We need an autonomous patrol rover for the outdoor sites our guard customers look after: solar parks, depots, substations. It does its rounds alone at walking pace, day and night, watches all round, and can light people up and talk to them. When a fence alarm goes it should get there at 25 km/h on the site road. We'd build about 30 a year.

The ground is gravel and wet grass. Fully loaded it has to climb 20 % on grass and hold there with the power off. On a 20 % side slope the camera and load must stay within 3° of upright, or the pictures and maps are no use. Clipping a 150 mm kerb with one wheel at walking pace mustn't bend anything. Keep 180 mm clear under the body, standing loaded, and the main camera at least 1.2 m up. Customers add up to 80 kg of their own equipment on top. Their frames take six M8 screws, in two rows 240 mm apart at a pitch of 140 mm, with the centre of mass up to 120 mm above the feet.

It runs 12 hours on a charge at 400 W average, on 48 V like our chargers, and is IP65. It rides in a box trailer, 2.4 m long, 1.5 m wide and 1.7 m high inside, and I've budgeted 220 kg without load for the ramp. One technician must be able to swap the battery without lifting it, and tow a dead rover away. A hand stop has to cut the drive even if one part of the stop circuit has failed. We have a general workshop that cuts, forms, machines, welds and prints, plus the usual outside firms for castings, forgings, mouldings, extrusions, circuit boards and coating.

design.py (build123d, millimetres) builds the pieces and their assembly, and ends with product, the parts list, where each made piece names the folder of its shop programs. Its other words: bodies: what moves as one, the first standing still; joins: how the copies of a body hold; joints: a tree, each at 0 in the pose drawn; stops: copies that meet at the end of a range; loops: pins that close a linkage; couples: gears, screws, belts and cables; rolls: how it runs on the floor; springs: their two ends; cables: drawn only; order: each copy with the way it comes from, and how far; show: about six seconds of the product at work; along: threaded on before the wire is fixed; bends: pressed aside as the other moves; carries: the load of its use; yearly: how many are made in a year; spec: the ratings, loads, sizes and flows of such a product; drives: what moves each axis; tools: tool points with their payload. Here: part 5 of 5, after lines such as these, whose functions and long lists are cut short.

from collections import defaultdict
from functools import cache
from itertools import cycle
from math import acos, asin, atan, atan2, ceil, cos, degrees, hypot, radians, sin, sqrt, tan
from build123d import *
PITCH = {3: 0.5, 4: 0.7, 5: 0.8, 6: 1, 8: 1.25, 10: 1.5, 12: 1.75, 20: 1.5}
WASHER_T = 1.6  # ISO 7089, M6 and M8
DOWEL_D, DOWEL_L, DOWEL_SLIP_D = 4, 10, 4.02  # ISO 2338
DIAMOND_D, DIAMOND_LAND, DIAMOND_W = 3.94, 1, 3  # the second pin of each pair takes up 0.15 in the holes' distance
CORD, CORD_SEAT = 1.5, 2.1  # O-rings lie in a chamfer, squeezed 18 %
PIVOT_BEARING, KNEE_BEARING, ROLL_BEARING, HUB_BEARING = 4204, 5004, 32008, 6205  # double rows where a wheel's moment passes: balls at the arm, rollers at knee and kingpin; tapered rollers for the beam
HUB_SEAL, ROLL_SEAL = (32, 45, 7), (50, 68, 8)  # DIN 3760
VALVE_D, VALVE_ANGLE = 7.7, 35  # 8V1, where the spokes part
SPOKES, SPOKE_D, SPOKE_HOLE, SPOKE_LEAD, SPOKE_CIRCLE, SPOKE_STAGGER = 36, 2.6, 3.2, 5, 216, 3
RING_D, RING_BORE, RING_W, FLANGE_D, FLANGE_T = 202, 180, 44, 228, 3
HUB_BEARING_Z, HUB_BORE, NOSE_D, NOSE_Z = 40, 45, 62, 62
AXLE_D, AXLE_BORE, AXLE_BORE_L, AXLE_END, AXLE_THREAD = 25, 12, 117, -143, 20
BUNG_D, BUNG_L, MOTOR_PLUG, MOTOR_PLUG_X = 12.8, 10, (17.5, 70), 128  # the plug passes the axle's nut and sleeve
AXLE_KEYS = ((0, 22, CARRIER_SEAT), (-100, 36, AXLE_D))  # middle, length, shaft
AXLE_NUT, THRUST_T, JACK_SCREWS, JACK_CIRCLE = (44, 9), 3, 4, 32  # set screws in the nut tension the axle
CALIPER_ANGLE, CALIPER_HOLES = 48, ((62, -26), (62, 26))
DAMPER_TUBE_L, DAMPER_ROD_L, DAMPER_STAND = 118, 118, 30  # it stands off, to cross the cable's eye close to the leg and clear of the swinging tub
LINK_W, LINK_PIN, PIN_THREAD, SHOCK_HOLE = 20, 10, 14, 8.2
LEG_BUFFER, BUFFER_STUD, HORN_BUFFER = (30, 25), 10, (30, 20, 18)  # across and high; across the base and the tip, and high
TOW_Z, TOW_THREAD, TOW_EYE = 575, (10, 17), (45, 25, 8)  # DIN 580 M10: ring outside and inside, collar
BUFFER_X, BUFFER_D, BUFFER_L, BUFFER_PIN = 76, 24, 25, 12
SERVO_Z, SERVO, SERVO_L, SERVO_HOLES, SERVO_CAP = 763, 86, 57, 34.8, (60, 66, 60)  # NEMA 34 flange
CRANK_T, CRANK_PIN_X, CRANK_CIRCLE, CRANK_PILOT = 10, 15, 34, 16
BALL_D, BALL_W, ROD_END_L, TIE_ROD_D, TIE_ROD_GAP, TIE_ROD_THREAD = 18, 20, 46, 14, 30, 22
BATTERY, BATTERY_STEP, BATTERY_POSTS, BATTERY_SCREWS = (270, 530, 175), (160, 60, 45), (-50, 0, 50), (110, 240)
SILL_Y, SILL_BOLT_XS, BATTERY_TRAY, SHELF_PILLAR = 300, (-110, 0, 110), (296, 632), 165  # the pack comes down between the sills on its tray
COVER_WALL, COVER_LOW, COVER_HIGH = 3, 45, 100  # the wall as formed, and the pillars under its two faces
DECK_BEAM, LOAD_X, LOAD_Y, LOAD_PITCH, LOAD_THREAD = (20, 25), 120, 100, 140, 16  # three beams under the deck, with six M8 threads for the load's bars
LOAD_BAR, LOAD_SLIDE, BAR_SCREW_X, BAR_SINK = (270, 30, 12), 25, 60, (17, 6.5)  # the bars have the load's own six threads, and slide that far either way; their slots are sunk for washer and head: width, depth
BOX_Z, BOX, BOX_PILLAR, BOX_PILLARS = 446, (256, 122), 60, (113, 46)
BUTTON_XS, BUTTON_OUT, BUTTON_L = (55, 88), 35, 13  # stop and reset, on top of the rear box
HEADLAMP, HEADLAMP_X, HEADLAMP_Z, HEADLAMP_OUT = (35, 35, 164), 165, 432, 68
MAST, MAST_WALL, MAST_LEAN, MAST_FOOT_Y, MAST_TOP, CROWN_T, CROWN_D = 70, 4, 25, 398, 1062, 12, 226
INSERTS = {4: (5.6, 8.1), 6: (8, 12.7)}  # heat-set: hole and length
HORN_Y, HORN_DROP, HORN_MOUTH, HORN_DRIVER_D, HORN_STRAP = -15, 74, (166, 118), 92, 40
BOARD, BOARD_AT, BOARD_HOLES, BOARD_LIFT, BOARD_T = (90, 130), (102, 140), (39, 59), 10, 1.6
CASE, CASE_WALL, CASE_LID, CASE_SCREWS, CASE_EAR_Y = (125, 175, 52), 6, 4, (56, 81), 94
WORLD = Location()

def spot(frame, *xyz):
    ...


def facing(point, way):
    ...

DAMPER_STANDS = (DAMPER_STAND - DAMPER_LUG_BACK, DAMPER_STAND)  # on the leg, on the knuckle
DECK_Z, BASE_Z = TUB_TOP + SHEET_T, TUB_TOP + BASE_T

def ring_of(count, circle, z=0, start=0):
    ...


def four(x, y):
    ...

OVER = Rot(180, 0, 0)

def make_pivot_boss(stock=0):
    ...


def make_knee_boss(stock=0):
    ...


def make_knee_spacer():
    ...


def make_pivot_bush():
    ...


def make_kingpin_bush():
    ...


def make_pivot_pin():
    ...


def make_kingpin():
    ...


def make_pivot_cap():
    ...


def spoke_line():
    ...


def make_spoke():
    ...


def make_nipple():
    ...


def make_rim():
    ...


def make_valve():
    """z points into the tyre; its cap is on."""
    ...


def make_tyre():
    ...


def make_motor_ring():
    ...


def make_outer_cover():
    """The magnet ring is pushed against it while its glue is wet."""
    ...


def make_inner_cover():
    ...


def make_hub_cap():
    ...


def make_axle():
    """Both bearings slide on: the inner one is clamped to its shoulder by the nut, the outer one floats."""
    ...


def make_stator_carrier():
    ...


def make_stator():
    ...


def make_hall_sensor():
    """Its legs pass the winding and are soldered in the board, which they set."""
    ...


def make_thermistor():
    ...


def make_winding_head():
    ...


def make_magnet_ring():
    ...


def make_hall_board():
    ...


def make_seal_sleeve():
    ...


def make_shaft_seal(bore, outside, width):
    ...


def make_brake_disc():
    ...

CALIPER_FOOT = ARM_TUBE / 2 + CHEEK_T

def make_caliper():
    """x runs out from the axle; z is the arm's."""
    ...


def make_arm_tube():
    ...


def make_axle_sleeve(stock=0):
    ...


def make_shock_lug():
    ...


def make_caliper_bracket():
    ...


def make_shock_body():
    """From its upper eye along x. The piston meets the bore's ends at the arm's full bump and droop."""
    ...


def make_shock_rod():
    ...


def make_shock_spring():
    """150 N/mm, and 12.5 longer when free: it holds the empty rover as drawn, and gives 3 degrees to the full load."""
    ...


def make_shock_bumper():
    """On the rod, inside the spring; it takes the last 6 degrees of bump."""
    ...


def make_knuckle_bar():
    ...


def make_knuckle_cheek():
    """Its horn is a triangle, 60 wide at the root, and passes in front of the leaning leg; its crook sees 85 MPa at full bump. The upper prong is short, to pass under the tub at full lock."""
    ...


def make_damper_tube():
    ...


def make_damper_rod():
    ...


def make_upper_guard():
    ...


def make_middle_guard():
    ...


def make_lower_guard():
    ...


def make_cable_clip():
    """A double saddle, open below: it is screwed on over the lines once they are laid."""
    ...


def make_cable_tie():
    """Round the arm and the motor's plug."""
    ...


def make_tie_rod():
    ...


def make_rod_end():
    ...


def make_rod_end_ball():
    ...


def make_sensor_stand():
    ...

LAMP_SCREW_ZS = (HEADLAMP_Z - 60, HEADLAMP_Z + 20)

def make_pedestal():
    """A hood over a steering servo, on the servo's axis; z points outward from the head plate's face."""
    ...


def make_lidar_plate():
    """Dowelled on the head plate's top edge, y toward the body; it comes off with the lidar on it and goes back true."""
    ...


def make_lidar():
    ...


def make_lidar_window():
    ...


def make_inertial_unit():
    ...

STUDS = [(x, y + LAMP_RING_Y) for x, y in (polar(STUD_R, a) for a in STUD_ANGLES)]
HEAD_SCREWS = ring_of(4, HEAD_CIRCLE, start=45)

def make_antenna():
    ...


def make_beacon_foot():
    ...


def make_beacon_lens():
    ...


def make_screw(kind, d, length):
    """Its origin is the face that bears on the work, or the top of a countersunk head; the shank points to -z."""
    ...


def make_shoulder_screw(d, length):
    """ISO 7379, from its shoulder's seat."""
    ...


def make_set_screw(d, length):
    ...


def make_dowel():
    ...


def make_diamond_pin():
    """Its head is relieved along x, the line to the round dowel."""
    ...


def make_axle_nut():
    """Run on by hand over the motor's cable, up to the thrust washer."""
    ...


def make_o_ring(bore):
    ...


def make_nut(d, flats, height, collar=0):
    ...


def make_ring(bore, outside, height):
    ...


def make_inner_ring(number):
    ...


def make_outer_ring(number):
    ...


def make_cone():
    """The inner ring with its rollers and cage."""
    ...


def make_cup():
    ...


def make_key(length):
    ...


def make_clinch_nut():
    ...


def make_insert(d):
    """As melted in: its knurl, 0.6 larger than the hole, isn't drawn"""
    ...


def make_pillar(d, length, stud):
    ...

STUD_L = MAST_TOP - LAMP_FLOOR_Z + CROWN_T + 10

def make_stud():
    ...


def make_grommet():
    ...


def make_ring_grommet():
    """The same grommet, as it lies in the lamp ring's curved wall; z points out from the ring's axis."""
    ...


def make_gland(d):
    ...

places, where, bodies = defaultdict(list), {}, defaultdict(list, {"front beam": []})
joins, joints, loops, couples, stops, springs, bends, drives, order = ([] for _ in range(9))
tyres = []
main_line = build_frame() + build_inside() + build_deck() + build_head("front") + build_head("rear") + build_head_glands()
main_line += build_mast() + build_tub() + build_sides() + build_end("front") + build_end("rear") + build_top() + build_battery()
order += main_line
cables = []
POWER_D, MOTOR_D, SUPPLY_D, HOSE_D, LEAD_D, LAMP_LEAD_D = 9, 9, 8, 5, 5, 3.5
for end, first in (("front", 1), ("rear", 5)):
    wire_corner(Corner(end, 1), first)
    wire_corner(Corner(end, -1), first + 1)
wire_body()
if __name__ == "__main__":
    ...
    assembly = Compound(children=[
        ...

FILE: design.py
        *[at * make_pivot_bush() for at in places["Pivot bush"]],  # Pivot bush
        *[at * make_kingpin_bush() for at in places["Kingpin bush"]],  # Kingpin bush
        *[at * make_pivot_pin() for at in places["Pivot pin"]],  # Pivot pin
        *[at * make_kingpin() for at in places["Kingpin"]],  # Kingpin
        *[at * make_pivot_cap() for at in places["Pivot cap"]],  # Pivot cap
        *[at * make_upper_guard() for at in places["Upper guard"]],  # Upper guard
        *[at * make_middle_guard() for at in places["Middle guard"]],  # Middle guard
        *[at * make_lower_guard() for at in places["Lower guard"]],  # Lower guard
        *[at * make_cable_clip() for at in places["Cable clip"]],  # Cable clip
        *[at * make_pivot_boss() for at in places["Pivot boss"]],  # Pivot boss
        *[at * make_knee_boss() for at in places["Knee boss"]],  # Knee boss
        *[at * make_knee_spacer() for at in places["Knee spacer"]],  # Knee spacer
        *[at * make_knuckle_bar() for at in places["Knuckle bar"]],  # Knuckle bar
        *[at * make_knuckle_cheek() for at in places["Knuckle cheek"]],  # Knuckle cheek
        *[at * make_arm_tube() for at in places["Arm tube"]],  # Arm tube
        *[at * make_axle_sleeve() for at in places["Axle sleeve"]],  # Axle sleeve
        *[at * make_shock_lug() for at in places["Shock lug"]],  # Shock lug
        *[at * make_caliper_bracket() for at in places["Caliper bracket"]],  # Caliper bracket
        *[at * make_shock_body() for at in places["Shock body"]],  # Shock body
        *[at * make_shock_rod() for at in places["Shock rod"]],  # Shock rod
        *[at * make_shock_spring() for at in places["Shock spring"]],  # Shock spring
        *[at * make_shock_bumper() for at in places["Shock bumper"]],  # Shock bumper
        *[at * make_damper_tube() for at in places["Damper tube"]],  # Damper tube
        *[at * make_damper_rod() for at in places["Damper rod"]],  # Damper rod
        *[at * make_motor_ring() for at in places["Motor ring"]],  # Motor ring
        *[at * make_rim() for at in places["Rim"]],  # Rim
        *[at * make_tyre() for at in places["Tyre"]],  # Tyre
        *[at * make_magnet_ring() for at in places["Magnet ring"]],  # Magnet ring
        *[at * make_spoke() for at in places["Spoke"]],  # Spoke
        *[at * make_nipple() for at in places["Nipple"]],  # Nipple
        *[at * make_valve() for at in places["Valve"]],  # Valve
        *[at * make_axle() for at in places["Axle"]],  # Axle
        *[at * make_stator_carrier() for at in places["Stator carrier"]],  # Stator carrier
        *[at * make_stator() for at in places["Stator"]],  # Stator
        *[at * make_winding_head() for at in places["Winding head"]],  # Winding head
        *[at * make_hall_board() for at in places["Hall board"]],  # Hall board
        *[at * make_hall_sensor() for at in places["Hall sensor"]],  # Hall sensor
        *[at * make_thermistor() for at in places["Thermistor"]],  # Thermistor
        *[at * make_outer_cover() for at in places["Outer cover"]],  # Outer cover
        *[at * make_inner_cover() for at in places["Inner cover"]],  # Inner cover
        *[at * make_hub_cap() for at in places["Hub cap"]],  # Hub cap
        *[at * make_shaft_seal(*HUB_SEAL) for at in places["Shaft seal"]],  # Shaft seal
        *[at * make_shaft_seal(*ROLL_SEAL) for at in places["Roll seal"]],  # Roll seal
        *[at * make_seal_sleeve() for at in places["Seal sleeve"]],  # Seal sleeve
        *[at * make_brake_disc() for at in places["Brake disc"]],  # Brake disc
        *[at * make_cable_tie() for at in places["Cable tie"]],  # Cable tie
        *[at * make_caliper() for at in places["Caliper"]],  # Caliper
        *[at * make_tie_rod() for at in places["Tie rod"]],  # Tie rod
        *[at * make_rod_end() for at in places["Rod end"]],  # Rod end
        *[at * make_rod_end_ball() for at in places["Rod end ball"]],  # Rod end ball
        *[at * make_pedestal() for at in places["Pedestal"]],  # Pedestal
        *[at * make_lidar_plate() for at in places["Lidar plate"]],  # Lidar plate
        *[at * make_lidar() for at in places["Lidar"]],  # Lidar
        *[at * make_lidar_window() for at in places["Lidar window"]],  # Lidar window
        *[at * make_sensor_stand() for at in places["Sensor stand"]],  # Sensor stand
        *[at * make_inertial_unit() for at in places["Inertial unit"]],  # Inertial unit
        *[at * make_antenna() for at in places["Antenna"]],  # Antenna
        *[at * make_beacon_foot() for at in places["Beacon foot"]],  # Beacon foot
        *[at * make_beacon_lens() for at in places["Beacon lens"]],  # Beacon lens
        *[at * make_ring(MOTOR_D, BUNG_D, BUNG_L) for at in places["Axle bung"]],  # Axle bung
        *[at * make_axle_nut() for at in places["Axle nut"]],  # Axle nut
        *[at * make_pillar(5, BOX_PILLAR, 10) for at in places["Box pillar"]],  # Box pillar
        *[at * make_screw("ISO7380", 3, 20) for at in places["Button screw M3x20"]],  # Button screw M3x20
        *[at * make_screw("ISO7380", 3, 6) for at in places["Button screw M3x6"]],  # Button screw M3x6
        *[at * make_screw("ISO7380", 4, 12) for at in places["Button screw M4x12"]],  # Button screw M4x12
        *[at * make_screw("ISO7380", 4, 8) for at in places["Button screw M4x8"]],  # Button screw M4x8
        *[at * make_screw("ISO7380", 5, 10) for at in places["Button screw M5x10"]],  # Button screw M5x10
        *[at * make_screw("ISO7380", 5, 12) for at in places["Button screw M5x12"]],  # Button screw M5x12
        *[at * make_screw("ISO7380", 5, 8) for at in places["Button screw M5x8"]],  # Button screw M5x8
        *[at * make_screw("ISO7380", 6, 12) for at in places["Button screw M6x12"]],  # Button screw M6x12
        *[at * make_screw("ISO7380", 8, 20) for at in places["Button screw M8x20"]],  # Button screw M8x20
        *[at * make_screw("ISO7380", 8, 25) for at in places["Button screw M8x25"]],  # Button screw M8x25
        *[at * make_screw("ISO4762", 4, 14) for at in places["Cap screw M4x14"]],  # Cap screw M4x14
        *[at * make_screw("ISO4762", 4, 20) for at in places["Cap screw M4x20"]],  # Cap screw M4x20
        *[at * make_screw("ISO4762", 5, 10) for at in places["Cap screw M5x10"]],  # Cap screw M5x10
        *[at * make_screw("ISO4762", 5, 14) for at in places["Cap screw M5x14"]],  # Cap screw M5x14
        *[at * make_screw("ISO4762", 5, 8) for at in places["Cap screw M5x8"]],  # Cap screw M5x8
        *[at * make_screw("ISO4762", 6, 20) for at in places["Cap screw M6x20"]],  # Cap screw M6x20
        *[at * make_screw("ISO4762", 6, 25) for at in places["Cap screw M6x25"]],  # Cap screw M6x25
        *[at * make_screw("ISO4762", 6, 35) for at in places["Cap screw M6x35"]],  # Cap screw M6x35
        *[at * make_screw("ISO4762", 8, 110) for at in places["Cap screw M8x110"]],  # Cap screw M8x110
        *[at * make_screw("ISO4762", 8, 16) for at in places["Cap screw M8x16"]],  # Cap screw M8x16
        *[at * make_screw("ISO4762", 8, 160) for at in places["Cap screw M8x160"]],  # Cap screw M8x160
        *[at * make_screw("ISO4762", 8, 25) for at in places["Cap screw M8x25"]],  # Cap screw M8x25
        *[at * make_screw("ISO4762", 8, 30) for at in places["Cap screw M8x30"]],  # Cap screw M8x30
        *[at * make_screw("ISO4762", 8, 65) for at in places["Cap screw M8x65"]],  # Cap screw M8x65
        *[at * make_clinch_nut() for at in places["Clinch nut"]],  # Clinch nut
        *[at * make_screw("ISO10642", 6, 30) for at in places["Countersunk screw M6x30"]],  # Countersunk screw M6x30
        *[at * make_screw("ISO10642", 8, 20) for at in places["Countersunk screw M8x20"]],  # Countersunk screw M8x20
        *[at * make_ring(LINK_PIN + 0.2, 16, DAMPER_STAND) for at in places["Damper spacer"]],  # Damper spacer
        *[at * make_ring(LINK_PIN + 0.2, 16, DAMPER_STANDS[0]) for at in places["Short damper spacer"]],  # Short damper spacer
        *[at * make_shoulder_screw(LINK_PIN, LINK_W + DAMPER_STANDS[0]) for at in places["Medium shoulder screw"]],  # Medium shoulder screw
        *[at * make_dowel() for at in places["Dowel"]],  # Dowel
        *[at * make_diamond_pin() for at in places["Diamond pin"]],  # Diamond pin
        *[at * make_gland(12) for at in places["Gland M12"]],  # Gland M12
        *[at * make_gland(16) for at in places["Gland M16"]],  # Gland M16
        *[at * make_nut(12, 18, 6) for at in places["Gland nut M12"]],  # Gland nut M12
        *[at * make_nut(16, 24, 8) for at in places["Gland nut M16"]],  # Gland nut M16
        *[at * make_grommet() for at in places["Grommet"]],  # Grommet
        *[at * make_inner_ring(4204) for at in places["Inner ring 4204"]],  # Inner ring 4204
        *[at * make_cone() for at in places["Inner ring 32008"]],  # Inner ring 32008
        *[at * make_inner_ring(5004) for at in places["Inner ring 5004"]],  # Inner ring 5004
        *[at * make_inner_ring(6205) for at in places["Inner ring 6205"]],  # Inner ring 6205
        *[at * make_insert(6) for at in places["Insert"]],  # Insert
        *[at * make_insert(4) for at in places["Insert M4"]],  # Insert M4
        *[at * make_key(22) for at in places["Key 22"]],  # Key 22
        *[at * make_key(36) for at in places["Key 36"]],  # Key 36
        *[at * make_nut(12, 18, 10.8, 3.6) for at in places["Lock nut M12"]],  # Lock nut M12
        *[at * make_nut(6, 10, 5.2, 1.8) for at in places["Lock nut M6"]],  # Lock nut M6
        *[at * make_nut(8, 13, 6.8, 2.4) for at in places["Lock nut M8"]],  # Lock nut M8
        *[at * make_pillar(5, COVER_HIGH, 8) for at in places["Long pillar"]],  # Long pillar
        *[at * make_shoulder_screw(LINK_PIN, LINK_W + DAMPER_STAND) for at in places["Long shoulder screw"]],  # Long shoulder screw
        *[at * make_ring(MOTOR_D, *MOTOR_PLUG) for at in places["Motor plug"]],  # Motor plug
        *[at * make_o_ring(RING_BORE) for at in places["O-ring 180"]],  # O-ring 180
        *[at * make_o_ring(HUB_BORE) for at in places["O-ring 45"]],  # O-ring 45
        *[at * make_outer_ring(4204) for at in places["Outer ring 4204"]],  # Outer ring 4204
        *[at * make_cup() for at in places["Outer ring 32008"]],  # Outer ring 32008
        *[at * make_outer_ring(5004) for at in places["Outer ring 5004"]],  # Outer ring 5004
        *[at * make_outer_ring(6205) for at in places["Outer ring 6205"]],  # Outer ring 6205
        *[at * make_nut(22, 27, 6) for at in places["Panel nut"]],  # Panel nut
        *[at * make_ring_grommet() for at in places["Ring grommet"]],  # Ring grommet
        *[at * make_set_screw(6, 10) for at in places["Set screw M6x10"]],  # Set screw M6x10
        *[at * make_pillar(5, SHELF_PILLAR, 10) for at in places["Shelf pillar"]],  # Shelf pillar
        *[at * make_pillar(5, COVER_LOW, 8) for at in places["Short pillar"]],  # Short pillar
        *[at * make_shoulder_screw(LINK_PIN, LINK_W) for at in places["Shoulder screw"]],  # Shoulder screw
        *[at * make_shoulder_screw(BUFFER_PIN, BUFFER_L) for at in places["Stop pin"]],  # Stop pin
        *[at * make_stud() for at in places["Stud"]],  # Stud
        *[at * make_nut(8, 13, 4) for at in places["Thin nut M8"]],  # Thin nut M8
        *[at * make_ring(AXLE_THREAD + 0.5, AXLE_NUT[0], THRUST_T) for at in places["Thrust washer"]],  # Thrust washer
        *[at * make_nut(VALVE_D, 10, 3) for at in places["Valve nut"]],  # Valve nut
        *[at * make_ring(8.4, 16, WASHER_T) for at in places["Washer M8"]],  # Washer M8
    ])

BLUE, GREY_BLUE, BLACK, BRIGHT = "#3f6d84 paint", "#5f7f94 paint", "#1e2022 paint", "aluminium"
PLATE, SHEET, SHAFT, STAINLESS = "aluminium 6061-T6", "aluminium 5052-H32", "alloy steel 42CrMo4", "stainless steel 304"

def thread(d, start, end, male=False, pitch=None):
    return {"male": male, "d": d, "pitch": pitch or PITCH[d], "from": list(start), "to": list(end)}


def threads(d, frames, depth):
    return [thread(d, at.position, spot(at, 0, 0, -depth)) for at in frames]


def made(material, finish, *names):
    return {name: {"folder": name.lower().replace(" ", "_"), "material": material, "finish": finish} for name in names}


def bought(name, finish, material, grams, **more):
    return {"bought": name, "finish": finish, "material": material, "grams": grams, **more}


def pillar(d, length, stud, grams):
    return bought(f"hexagon pillar M{d} x {length}, male-female", BRIGHT, "aluminium", grams, threads=[thread(d, (0, 0, 0), (0, 0, -stud), True), thread(d, (0, 0, length), (0, 0, length - min(12, length - 2)))])


MOTOR = "frameless outrunner motor 48 V 1.5 kW, 63 N m rated, 95 N m peak, 51 slots and 46 poles"
SHOCK = "coil-over shock absorber 186 x 37, 150 N/mm, with bump rubber and eye pins 76 and 40 wide"
CABLE_END = "push-pull cable end with swivel, 60 stroke, 2.5 kN"
DAMPER = "hydraulic steering damper, 80 stroke"
SERVO_UNIT = "steering servo actuator 48 V 200 W, 100:1 gearbox rated for shocks of 250 N m, absolute encoder, brake and an input for a second encoder, IP65"
ROLL_ENCODER = "absolute magnetic arc encoder 5 V, read head and scale, IP67"
ROD_END = "rod end M8 male, high misalignment"
CAMERA_HEAD = "pan-tilt camera 48 V PoE 40 W, daylight and thermal, geared steppers, encoders and slip ring, IP66"
LIDAR = "360 degree lidar 48 V PoE 9 W, 16 beams, IP67"
DOME = "fixed dome camera 12 V 5 W, visible and infrared"
FLOODLIGHT, IR_LAMP, BEACON = "LED floodlight 24 V 12 W", "LED illuminator 850 nm 24 V 8 W", "amber LED beacon 24 V 6 W"
PANEL_THREAD = [thread(22, (0, 0, 0), (0, 0, -26), True, 1.5)]
BOARD_CASE = "die-cast case 175 x 125 x 56 with ears and gasket, IP66, lid drilled to order"
STUD_THREAD = [thread(8, (0, 0, 0), (0, 0, -14), True)]
SCREW_KINDS = {"Cap": "ISO4762", "Button": "ISO7380", "Countersunk": "ISO10642", "Set": "ISO4026"}
BEARING_NAMES = {
    PIVOT_BEARING: ("sealed double-row ball bearing 4204-2RS C3, 12.5 kN static", 140), ROLL_BEARING: ("tapered roller bearing 32008 X, 71 kN static, packed with grease", 270),
    KNEE_BEARING: ("sealed double-row full-complement roller bearing NNF 5004, 53 kN static", 200), HUB_BEARING: ("sealed ball bearing 6205-2RS C4, 7.8 kN static", 130),
}

pieces = {
    **made(PLATE, BRIGHT, "Side frame", "Cross tube", "Wall tube", "Wall tab", "Rail", "Head gusset", "Knuckle bar", "Knuckle cheek", "Arm tube", "Axle sleeve", "Shock lug", "Caliper bracket", "Motor ring", "Stator carrier", "Hub cap",
           "Steering crank", "Cable hanger", "Lamp plate", "Pivot spacer", "Knee spacer", "Roll spacer", "Pivot boss", "Knee boss", "Sill", "Head pillar", "Lidar plate", "Load bar"),
    **made("aluminium 6063-T6", BRIGHT, "Antenna post", "Beacon post"),
    **made(SHEET, BRIGHT, "Shelf", "Power tray", "Rear tray", "Front box", "Rear box", "Headlamp bracket", "Headlamp bracket right", "Sensor stand", "Horn bracket", "Beacon plate"),
    **made(PLATE, BLACK, "Head plate", "Upper strap", "Lower strap", "Lower strap left", "Beam web", "Beam bulkhead", "Cheek plate", "Roll boss", "Leg boss", "Tie rod", "Upper ring", "Lower ring"),
    **made(PLATE, "#3c3d40 paint", "Outer cover", "Inner cover"),
    **made(SHEET, BLACK, "Belly", "Battery tray", "Front lid", "Rear lid"),
    **made(SHEET, "#3a3934 paint", "Side skin", "Side skin left"),
    **made(SHEET, BLUE, "Deck", "Tail cover", "Tail front", "Tail back"),
    **made(PLATE, BLUE, "Leg side", "Leg back", "Leg belly", "Knee housing", "Link lug", "Damper lug", "Steering lug", "Mast base", "Mast tube", "Crown plate", "Deck beam"),
    **made("ASA", GREY_BLUE, "Upper guard", "Middle guard", "Lower guard"),
    **made("PETG", BLUE, "Collar"),
    **made("ASA", "#55575b plastic", "Pedestal"),
    **made("ABS", BLUE, "Side cover", "Side cover right", "Hood"),
    **made(SHAFT, "zinc steel", "Axle", "Roll shaft", "Pivot pin", "Kingpin"),
    **made("stainless steel 303", "stainless steel", "Pivot cap", "Pivot bush", "Kingpin bush", "Roll washer", "Seal sleeve"),
    **made("stainless steel 420", "stainless steel", "Brake disc"),
    **made("FR4", "green plastic", "Hall board", "Switch board"),
    "Tyre": bought("trials tyre 90/100-14 with inner tube", "#2b2926 rubber", "rubber NR", 3300),
    "Valve": bought("the inner tube's valve TR4, with cap", "nickel", "brass", 9, threads=[thread(VALVE_D, (0, 0, 0), (0, 0, -34), True, 0.8)]),
    "Valve nut": bought("rim nut 8V1", "nickel", "brass", 1, threads=[thread(VALVE_D, (0, 0, 0), (0, 0, 3), pitch=0.8)]),
    "Cable tie": bought("cable tie 4.8 x 250", "black plastic", "PA6", 1),
    "Axle bung": bought("cable sealing bush for 9 in a 12 bore", "black rubber", "rubber EPDM", 1),
    "Motor plug": bought("inline hub motor plug and socket, 3 x 60 A and 6 signals, IP66", "black plastic", "PA6", 45),
    **{f"O-ring {bore}": {"bought": f"ORING {bore}x{CORD}"} for bore in (HUB_BORE, RING_BORE)},
    "Board case": bought(BOARD_CASE, "grey paint", "aluminium", 620, threads=threads(3, [Pos(*at, BOARD_LIFT) for at in four(*BOARD_HOLES)], 7) + threads(4, [Pos(*at, CASE[2]) for at in four(*CASE_SCREWS)], 10)),
    "Case lid": bought("lid of the " + BOARD_CASE, "grey paint", "aluminium", 220),
    "Case gasket": bought("gasket of the " + BOARD_CASE, "black rubber", "silicone", 3),
    "Rim": bought("rim 14 x 1.85, 36 holes", BRIGHT, "aluminium", 1450),
    "Spoke": bought("spoke 2.6 x 68 (12 gauge), hard-drawn 1.4310 wire", "stainless steel", "stainless spring steel 301", 3, flexible=True, threads=[thread(SPOKE_D, spoke_line()[2], spoke_line()[2] + (spoke_line()[1] - spoke_line()[2]).normalized() * 14, True, 0.45)]),
    "Nipple": bought("spoke nipple 2.6", "nickel", "brass", 2, threads=[thread(SPOKE_D, (0, 0, 2.5), (0, 0, -12), pitch=0.45)]),
    "Stator": bought(MOTOR, "#77746a steel", "electrical steel M270-35A", 3440),
    "Winding head": bought(MOTOR, "copper", "copper", 330),
    "Magnet ring": bought(MOTOR, "nickel", "steel", 1400),
    "Hall sensor": bought("Hall latch SS41F 5 V, flat TO-92", "black plastic", "epoxy", 0.2),
    "Thermistor": bought("thermistor NTC 10k for windings, with leads", "white plastic", "epoxy", 0.3),
    "Shaft seal": bought("shaft seal 32 x 45 x 7, DIN 3760", "black rubber", "rubber NBR", 8),
    "Roll seal": bought("shaft seal 50 x 68 x 8, DIN 3760", "black rubber", "rubber NBR", 18),
    "Caliper": bought("floating hydraulic brake caliper for a 180 disc, 25 piston, with pads", "#a68a55 paint", "aluminium", 320, threads=threads(6, [Pos(*at, CALIPER_FOOT + 12) for at in CALIPER_HOLES], 12)),
    "Shock body": bought(SHOCK, BLACK, "aluminium", 300),
    "Shock rod": bought(SHOCK, BLACK, "steel", 200),
    "Shock spring": bought(SHOCK, BLACK, "spring steel", 620),
    "Shock bumper": bought(SHOCK, "black rubber", "rubber NR", 14),
    "Cable sleeve": bought(CABLE_END, "zinc steel", "steel", 130),
    "Cable rod": bought(CABLE_END, "stainless steel", STAINLESS, 110),
    "Damper tube": bought(DAMPER, BLACK, "steel", 210),
    "Damper rod": bought(DAMPER, "chrome", "steel", 90),
    "Cable clip": bought("double saddle clip, PA6", "black plastic", "PA6", 4),
    "Roll encoder": bought(ROLL_ENCODER, "black plastic", "PA6", 20),
    "Roll scale": bought(ROLL_ENCODER, "#4a3c32 plastic", "ferrite", 2),
    "Roll buffer": bought("rubber sleeve 24 x 12 x 25, 90 Shore A", "black rubber", "rubber NBR", 10),
    "Leg buffer": bought("rubber buffer 30 x 25 with stud M8 x 10, 70 Shore A", "black rubber", "rubber NR", 32, threads=[thread(8, (0, 0, 0), (0, 0, -BUFFER_STUD), True)]),
    "Horn buffer": bought("conical buffer 30 x 18 on a bonded steel washer for M8, polyurethane 90 Shore A", "black rubber", "TPU", 14),
    "Stop pin": bought("shoulder screw ISO 7379 12 x 25, M10, 12.9", "zinc steel", SHAFT, 47, threads=[thread(10, (0, 0, 0), (0, 0, -16), True)]),
    "Servo case": bought(SERVO_UNIT, "#2c2d30 paint", "aluminium", 2100, threads=threads(6, [Pos(at) for at in four(SERVO_HOLES, SERVO_HOLES)], 16)),
    "Servo output": bought(SERVO_UNIT, "steel", "steel", 250, threads=threads(6, ring_of(4, CRANK_CIRCLE, start=45), 12)),
    "Rod end": bought(ROD_END, "zinc steel", "steel", 35, threads=[thread(8, (16, 0, 0), (ROD_END_L, 0, 0), True)]),
    "Rod end ball": bought(ROD_END, "chrome", "steel", 18),
    "Lidar": bought(LIDAR, "#e6e6e2 paint", "aluminium", 780, threads=threads(6, [OVER], 10)),  # M6 stands for its 1/4-20 thread
    "Lidar window": bought(LIDAR, "#101c18 plastic", "PC", 60),
    "Head base": bought(CAMERA_HEAD, "#3d4246 paint", "aluminium", 1900, threads=threads(8, [at * OVER for at in HEAD_SCREWS], 20)),
    "Head neck": bought(CAMERA_HEAD, "#3d4246 paint", "aluminium", 2500),
    "Head pods": bought(CAMERA_HEAD, "#565b5f paint", "aluminium", 3300),
    "Head window": bought(CAMERA_HEAD, "#5f7f8a plastic", "glass", 45),
    "Dome camera": bought(DOME, BLACK, "aluminium", 380),
    "Dome glass": bought(DOME, "#8b9094 plastic", "PC", 25),
    "Floodlight": bought(FLOODLIGHT, BLACK, "aluminium", 230),
    "Floodlight lens": bought(FLOODLIGHT, "#ece4d4 plastic", "PC", 18),
    "Infrared lamp": bought(IR_LAMP, BLACK, "aluminium", 170),
    "Infrared lens": bought(IR_LAMP, "#cfc6b8 plastic", "PC", 15),
    "Horn": bought("horn loudspeaker with amplifier, live voice input and stored warnings 24 V 30 W", "black plastic", "ASA", 1100, threads=threads(6, [facing((s * HORN_DRIVER_D / 2, 0, 0), (s, 0, 0)) for s in (-1, 1)], 12)),
    "Headlamp": bought("LED strip headlamp 24 V 12 W", BLACK, "aluminium", 240, threads=threads(5, [facing((s * HEADLAMP[0] / 2, z - HEADLAMP_Z, 0), (s, 0, 0)) for z in LAMP_SCREW_ZS for s in (-1, 1)], 10)),
    "Antenna": bought("satellite antenna, M8 stud", "black plastic", "ASA", 180, threads=STUD_THREAD),
    "Aerial": bought("wide-band puck aerial 0.7 to 6 GHz, panel mount, IP67", "black plastic", "ASA", 70, threads=PANEL_THREAD),
    "Beacon foot": bought(BEACON, "#c9c5bd plastic", "PC", 150, threads=STUD_THREAD),
    "Beacon lens": bought(BEACON, "#eba760 plastic", "PC", 50),
    "Mesh radio": bought("mesh radio 48 V PoE 15 W, IP67", BLACK, "aluminium", 900),
    "Inertial unit": bought("inertial unit 12 V 3 W, IP67", BLACK, "aluminium", 250),
    "Stop button": bought("emergency stop button, two break contacts 24 V 3 A", "red plastic", "PA6", 60, threads=PANEL_THREAD),
    **{f"{colour} button": bought(f"push button 16 mm 24 V 2 A, {contacts}, IP67", f"{colour.lower()} plastic", "PA6", 8, threads=[thread(16, (0, 0, 0), (0, 0, -BUTTON_L), True, 1)])
       for colour, contacts in (("Red", "two break contacts"), ("Blue", "one make contact"))},
    "Panel nut M16": bought("panel nut M16 x 1", "nickel", "brass", 3, threads=[thread(16, (0, 0, 0), (0, 0, 3), pitch=1)]),
    "Blanking plug": bought("blanking grommet for a 25 hole in 2", "black rubber", "rubber EPDM", 3),
    "Tow eye": bought("eye bolt DIN 580 M10, 2.3 kN", "zinc steel", "steel", 110, threads=[thread(TOW_THREAD[0], (0, 0, 0), (0, 0, -TOW_THREAD[1]), True)]),
    "Isolator": bought("battery isolator 48 V 150 A", "#2a2220 plastic", "PA6-GF30", 140, threads=PANEL_THREAD),
    "Socket": bought("capped panel socket 48 V 30 A, IP67", "nickel", "brass", 90, threads=PANEL_THREAD),
    "Battery": bought("lithium battery 48 V 100 Ah with management board, protection and thermistors, IP67", "#2a2c30 paint", "aluminium", 42000,
                      threads=threads(8, [Pos(at) * OVER for at in four(*BATTERY_SCREWS)], 18)),
    "Motor controller": bought("brushless motor controller 48 V 40 A, 60 A peak in the phases, thermistor input, CAN, through-panel sockets, IP67", BRIGHT, "aluminium", 420),
    "Main computer": bought("fanless computer with satellite receiver and audio output 24 V 45 W, IP67", BLACK, "aluminium", 2100),
    "Vision computer": bought("vision computer 12 V 30 W, three powered camera ports, IP67", BLACK, "aluminium", 1100),
    "Network switch": bought("Ethernet switch 48 V 5 W, six ports, 90 W of PoE, IP67", "grey paint", "aluminium", 450),
    "Router": bought("4G router 12 V 7 W, IP67", "grey paint", "aluminium", 400),
    "Safety relay": bought("two-channel safety relay with contactor monitoring, manual reset, radio stop and watchdog 24 V 3 W, IP65", "yellow plastic", "PA6", 250),
    "Converter 24 V": bought("converter 48 V to 24 V 10 A, current-limited, IP67", BRIGHT, "aluminium", 480),
    "Converter 12 V": bought("converter 48 V to 12 V 10 A, IP67", BRIGHT, "aluminium", 450),
    "Contactor": bought("sealed contactor 48 V 200 A with precharge and a mirror contact (IEC 60947-4-1), coil 24 V", "black plastic", "PBT-GF30", 430),
    "Fuse holder": bought("sealed fuse holder with fuse 58 V 150 A", "black plastic", "PBT-GF30", 120),
    "Fuse block": bought("sealed distribution block 58 V 150 A with twelve fuses, a switched and a live rail, and CAN taps", "black plastic", "PBT-GF30", 600),
    "Brake actuator": bought("spring-applied hydraulic brake actuator for two calipers 24 V 20 W, 33 bar, with pressure switch and hand release screw, IP65", "grey paint", "aluminium", 1700),
    **{name: {"bought": f"{SCREW_KINDS[name.split()[0]]} {name.split()[-1]}"} for name in places if name.split()[0] in SCREW_KINDS},
    **{f"{ring} ring {number}": bought(name, "steel", "bearing steel 100Cr6", round(grams * share))
       for number, (name, grams) in BEARING_NAMES.items() for ring, share in zip(("Inner", "Outer"), (0.62, 0.38) if number == ROLL_BEARING else (0.3, 0.7))},
    **{f"Key {length}": bought(f"key DIN 6885 A 8 x 7 x {length}", "steel", "steel C45", round(0.42 * length)) for _, length, _ in AXLE_KEYS},
    **{f"Lock nut M{d}": {"bought": f"ISO7040 M{d}"} for d in (6, 8, 12)},
    "Washer M8": {"bought": "ISO7089 M8"}, "Thin nut M8": {"bought": "ISO4035 M8"}, "Dowel": {"bought": f"ISO2338 {DOWEL_D}x{DOWEL_L}"},
    "Diamond pin": bought(f"diamond dowel pin {DOWEL_D} x {DOWEL_L}, hardened and ground, shank r6, head {DIAMOND_D}", "stainless steel", "stainless steel 440C", 0.8),
    "Grommet": bought("rubber grommet for a 25 hole in 4 to 5", "black rubber", "rubber EPDM", 3),
    "Ring grommet": bought("rubber grommet for a 25 hole in a curved wall of 5", "black rubber", "rubber EPDM", 3),
    **{f"Gland M{d}": {"bought": f"GLAND M{d}", "finish": "black plastic"} for d in (12, 16)},
    **{f"Gland nut M{d}": {"bought": f"ISO4035 M{d}x1.5"} for d in (12, 16)},
    "Axle nut": bought("tensioner nut M20 x 1.5 with four M6 jack threads", "zinc steel", SHAFT, 75,
                       threads=[thread(AXLE_THREAD, (0, 0, 0), (0, 0, AXLE_NUT[1])), *threads(6, ring_of(JACK_SCREWS, JACK_CIRCLE, AXLE_NUT[1], 45), AXLE_NUT[1])]),
    "Thrust washer": bought("hardened washer 20.5 x 44 x 3", "zinc steel", SHAFT, 28),
    **{name: bought(f"heat-set insert M{d} x {INSERTS[d][1]} for a {INSERTS[d][0]} hole", "brass", "brass", grams, threads=threads(d, [WORLD], INSERTS[d][1])) for name, d, grams in (("Insert", 6, 3), ("Insert M4", 4, 1))},
    "Clinch nut": {"bought": "CLINCH M5"}, "Stud": {"bought": f"ROD M6x{STUD_L}"},
    "Panel nut": bought("panel nut M22 x 1.5", "nickel", "brass", 10, threads=[thread(22, (0, 0, 0), (0, 0, 6), pitch=1.5)]),
    "Shoulder screw": bought("shoulder screw ISO 7379 10 x 20, M8, 12.9", "zinc steel", SHAFT, 27, threads=[thread(8, (0, 0, 0), (0, 0, -13), True)]),
    "Long shoulder screw": bought("shoulder screw ISO 7379 10 x 50, M8, 12.9", "zinc steel", SHAFT, 45, threads=[thread(8, (0, 0, 0), (0, 0, -13), True)]),
    "Medium shoulder screw": bought("shoulder screw ISO 7379 10 x 40, M8, 12.9", "zinc steel", SHAFT, 39, threads=[thread(8, (0, 0, 0), (0, 0, -13), True)]),
    "Damper spacer": bought("round spacer 10.2 x 16 x 30", BRIGHT, "aluminium", 10),
    "Short damper spacer": bought("round spacer 10.2 x 16 x 20", BRIGHT, "aluminium", 7),
    "Shelf pillar": pillar(5, SHELF_PILLAR, 10, 38), "Box pillar": pillar(5, BOX_PILLAR, 10, 14),
    "Short pillar": pillar(5, COVER_LOW, 8, 10), "Long pillar": pillar(5, COVER_HIGH, 8, 23),
}
pieces["Crown plate"]["threads"] = threads(6, [Pos(*at, CROWN_T) for at in STUDS], CROWN_T)


def stance(steer=0, lean=0, left=0, right=0):
    """Both axles steer, the body swings between its beams, and the arms of each side give."""
    arms = {f"{end} {side} arm": swing for end in ("front", "rear") for side, swing in (("left", left), ("right", right))}
    return {"front steering": steer, "rear steering": -steer, "front roll": lean, "rear roll": lean, **arms}


product = {
    "name": "Autonomous patrol rover",
    "yearly": 30,
    "pieces": pieces,
    "bodies": {name: copies for name, copies in bodies.items()},
    "joins": joins, "joints": joints, "loops": loops, "couples": couples, "stops": stops, "springs": springs, "bends": bends, "drives": drives, "order": order,
    # 48 V live, 150 A: battery, main fuse, isolator, fuse block (25 mm2); it feeds three converters, the network switch, the charging inlet and the payload socket, each by its own fuse.
    # 48 V switched, 150 A: two contactors in series feed four motor controllers (40 A fuse, 6 mm2) and two steering servos (10 A, 1.5 mm2 with CAN).
    # 24 V for control, 10 A, from the front converter: main computer, safety relay, and through that both contactors and both brake actuators.
    # 24 V for lamps, 10 A, from the rear converter: the switch board, which fuses and drives headlamps, floodlights, infrared lamps, horn and beacon (one output each).
    # 12 V, 10 A: inertial unit, router, and the vision computer with its three dome cameras. The network switch powers lidar, mesh radio and camera head through their cables.
    # Each hub motor: one cable (3 x 4 mm2 for 40 A, 60 A for seconds; six wires for its Hall sensors and thermistor) from its controller, down the leg and through the axle.
    # Each roll encoder: a lead to its steering servo, which feeds it and puts its angle on the CAN.
    # Steering encoders and brakes, pan and tilt motors, their encoders and the slip ring: inside their units, on the units' cables.
    # Main computer: CAN to the controllers, the battery and, by the fuse block's taps, the servos; watchdog and parking brake to the safety relay; inertial unit, antenna, switch board, and live voice to the horn.
    # Aerials: a coaxial lead each to the safety relay's radio stop, the router and the mesh radio.
    # Stop buttons on the tail and the rear box: two channels to the safety relay, which drops both contactors, one by each channel, and both brake actuators.
    # Either contactor alone cuts the drives. Their mirror contacts go back to the relay, and the blue reset button does nothing until both have opened.
    # To tow a dead rover: hook on at the tow eye, pull the two plugs in the left skin, and wind in each release screw with a 13 socket. Its pressure switch then keeps the relay from resetting.
    # A lead that passes a gland gets its plug after it is threaded.
    # The brake hoses and the conduits of the lean cables are listed here too, and a lead and its return are one cable
    "cables": cables,
    "rolls": {"along": [0, -1, 0], "wheels": tyres},
    "tools": [{"on": "Load bar-2", "at": [0, LOAD_Y, DECK_Z + LOAD_BAR[2]], "payload_kg": 80}],
    "carries": [{"on": ["Load bar-1", "Load bar-2", "Load bar-3"], "newtons": 785}],
    "show": [
        {"move": {"roll": 500, "pan": 50, **stance(), "front right arm": 11}, "seconds": 1},
        {"move": {"roll": 900, "pan": -60, "tilt": 45, **stance(steer=30, left=0.65, right=-0.2)}, "seconds": 1.4},
        {"move": {"roll": 1400, "pan": 0, "tilt": -15, **stance(lean=14, left=0.2, right=0.85)}, "seconds": 1.4},
        {"move": {"roll": 1900, "pan": 40, **stance(lean=-14, left=0.85, right=0.2)}, "seconds": 1.4},
        {"move": {"roll": 2200, "pan": 0, "tilt": 0, **stance()}, "light": True, "seconds": 1},
    ],
    # The tub is a splash cover that drains along its belly; each unit in it, the switch board's case and the hub motors are sealed themselves.
    "spec": {"grams": 220000, "volts": 48, "watts": 400, "ip": 65, "run_hours": 12},
}
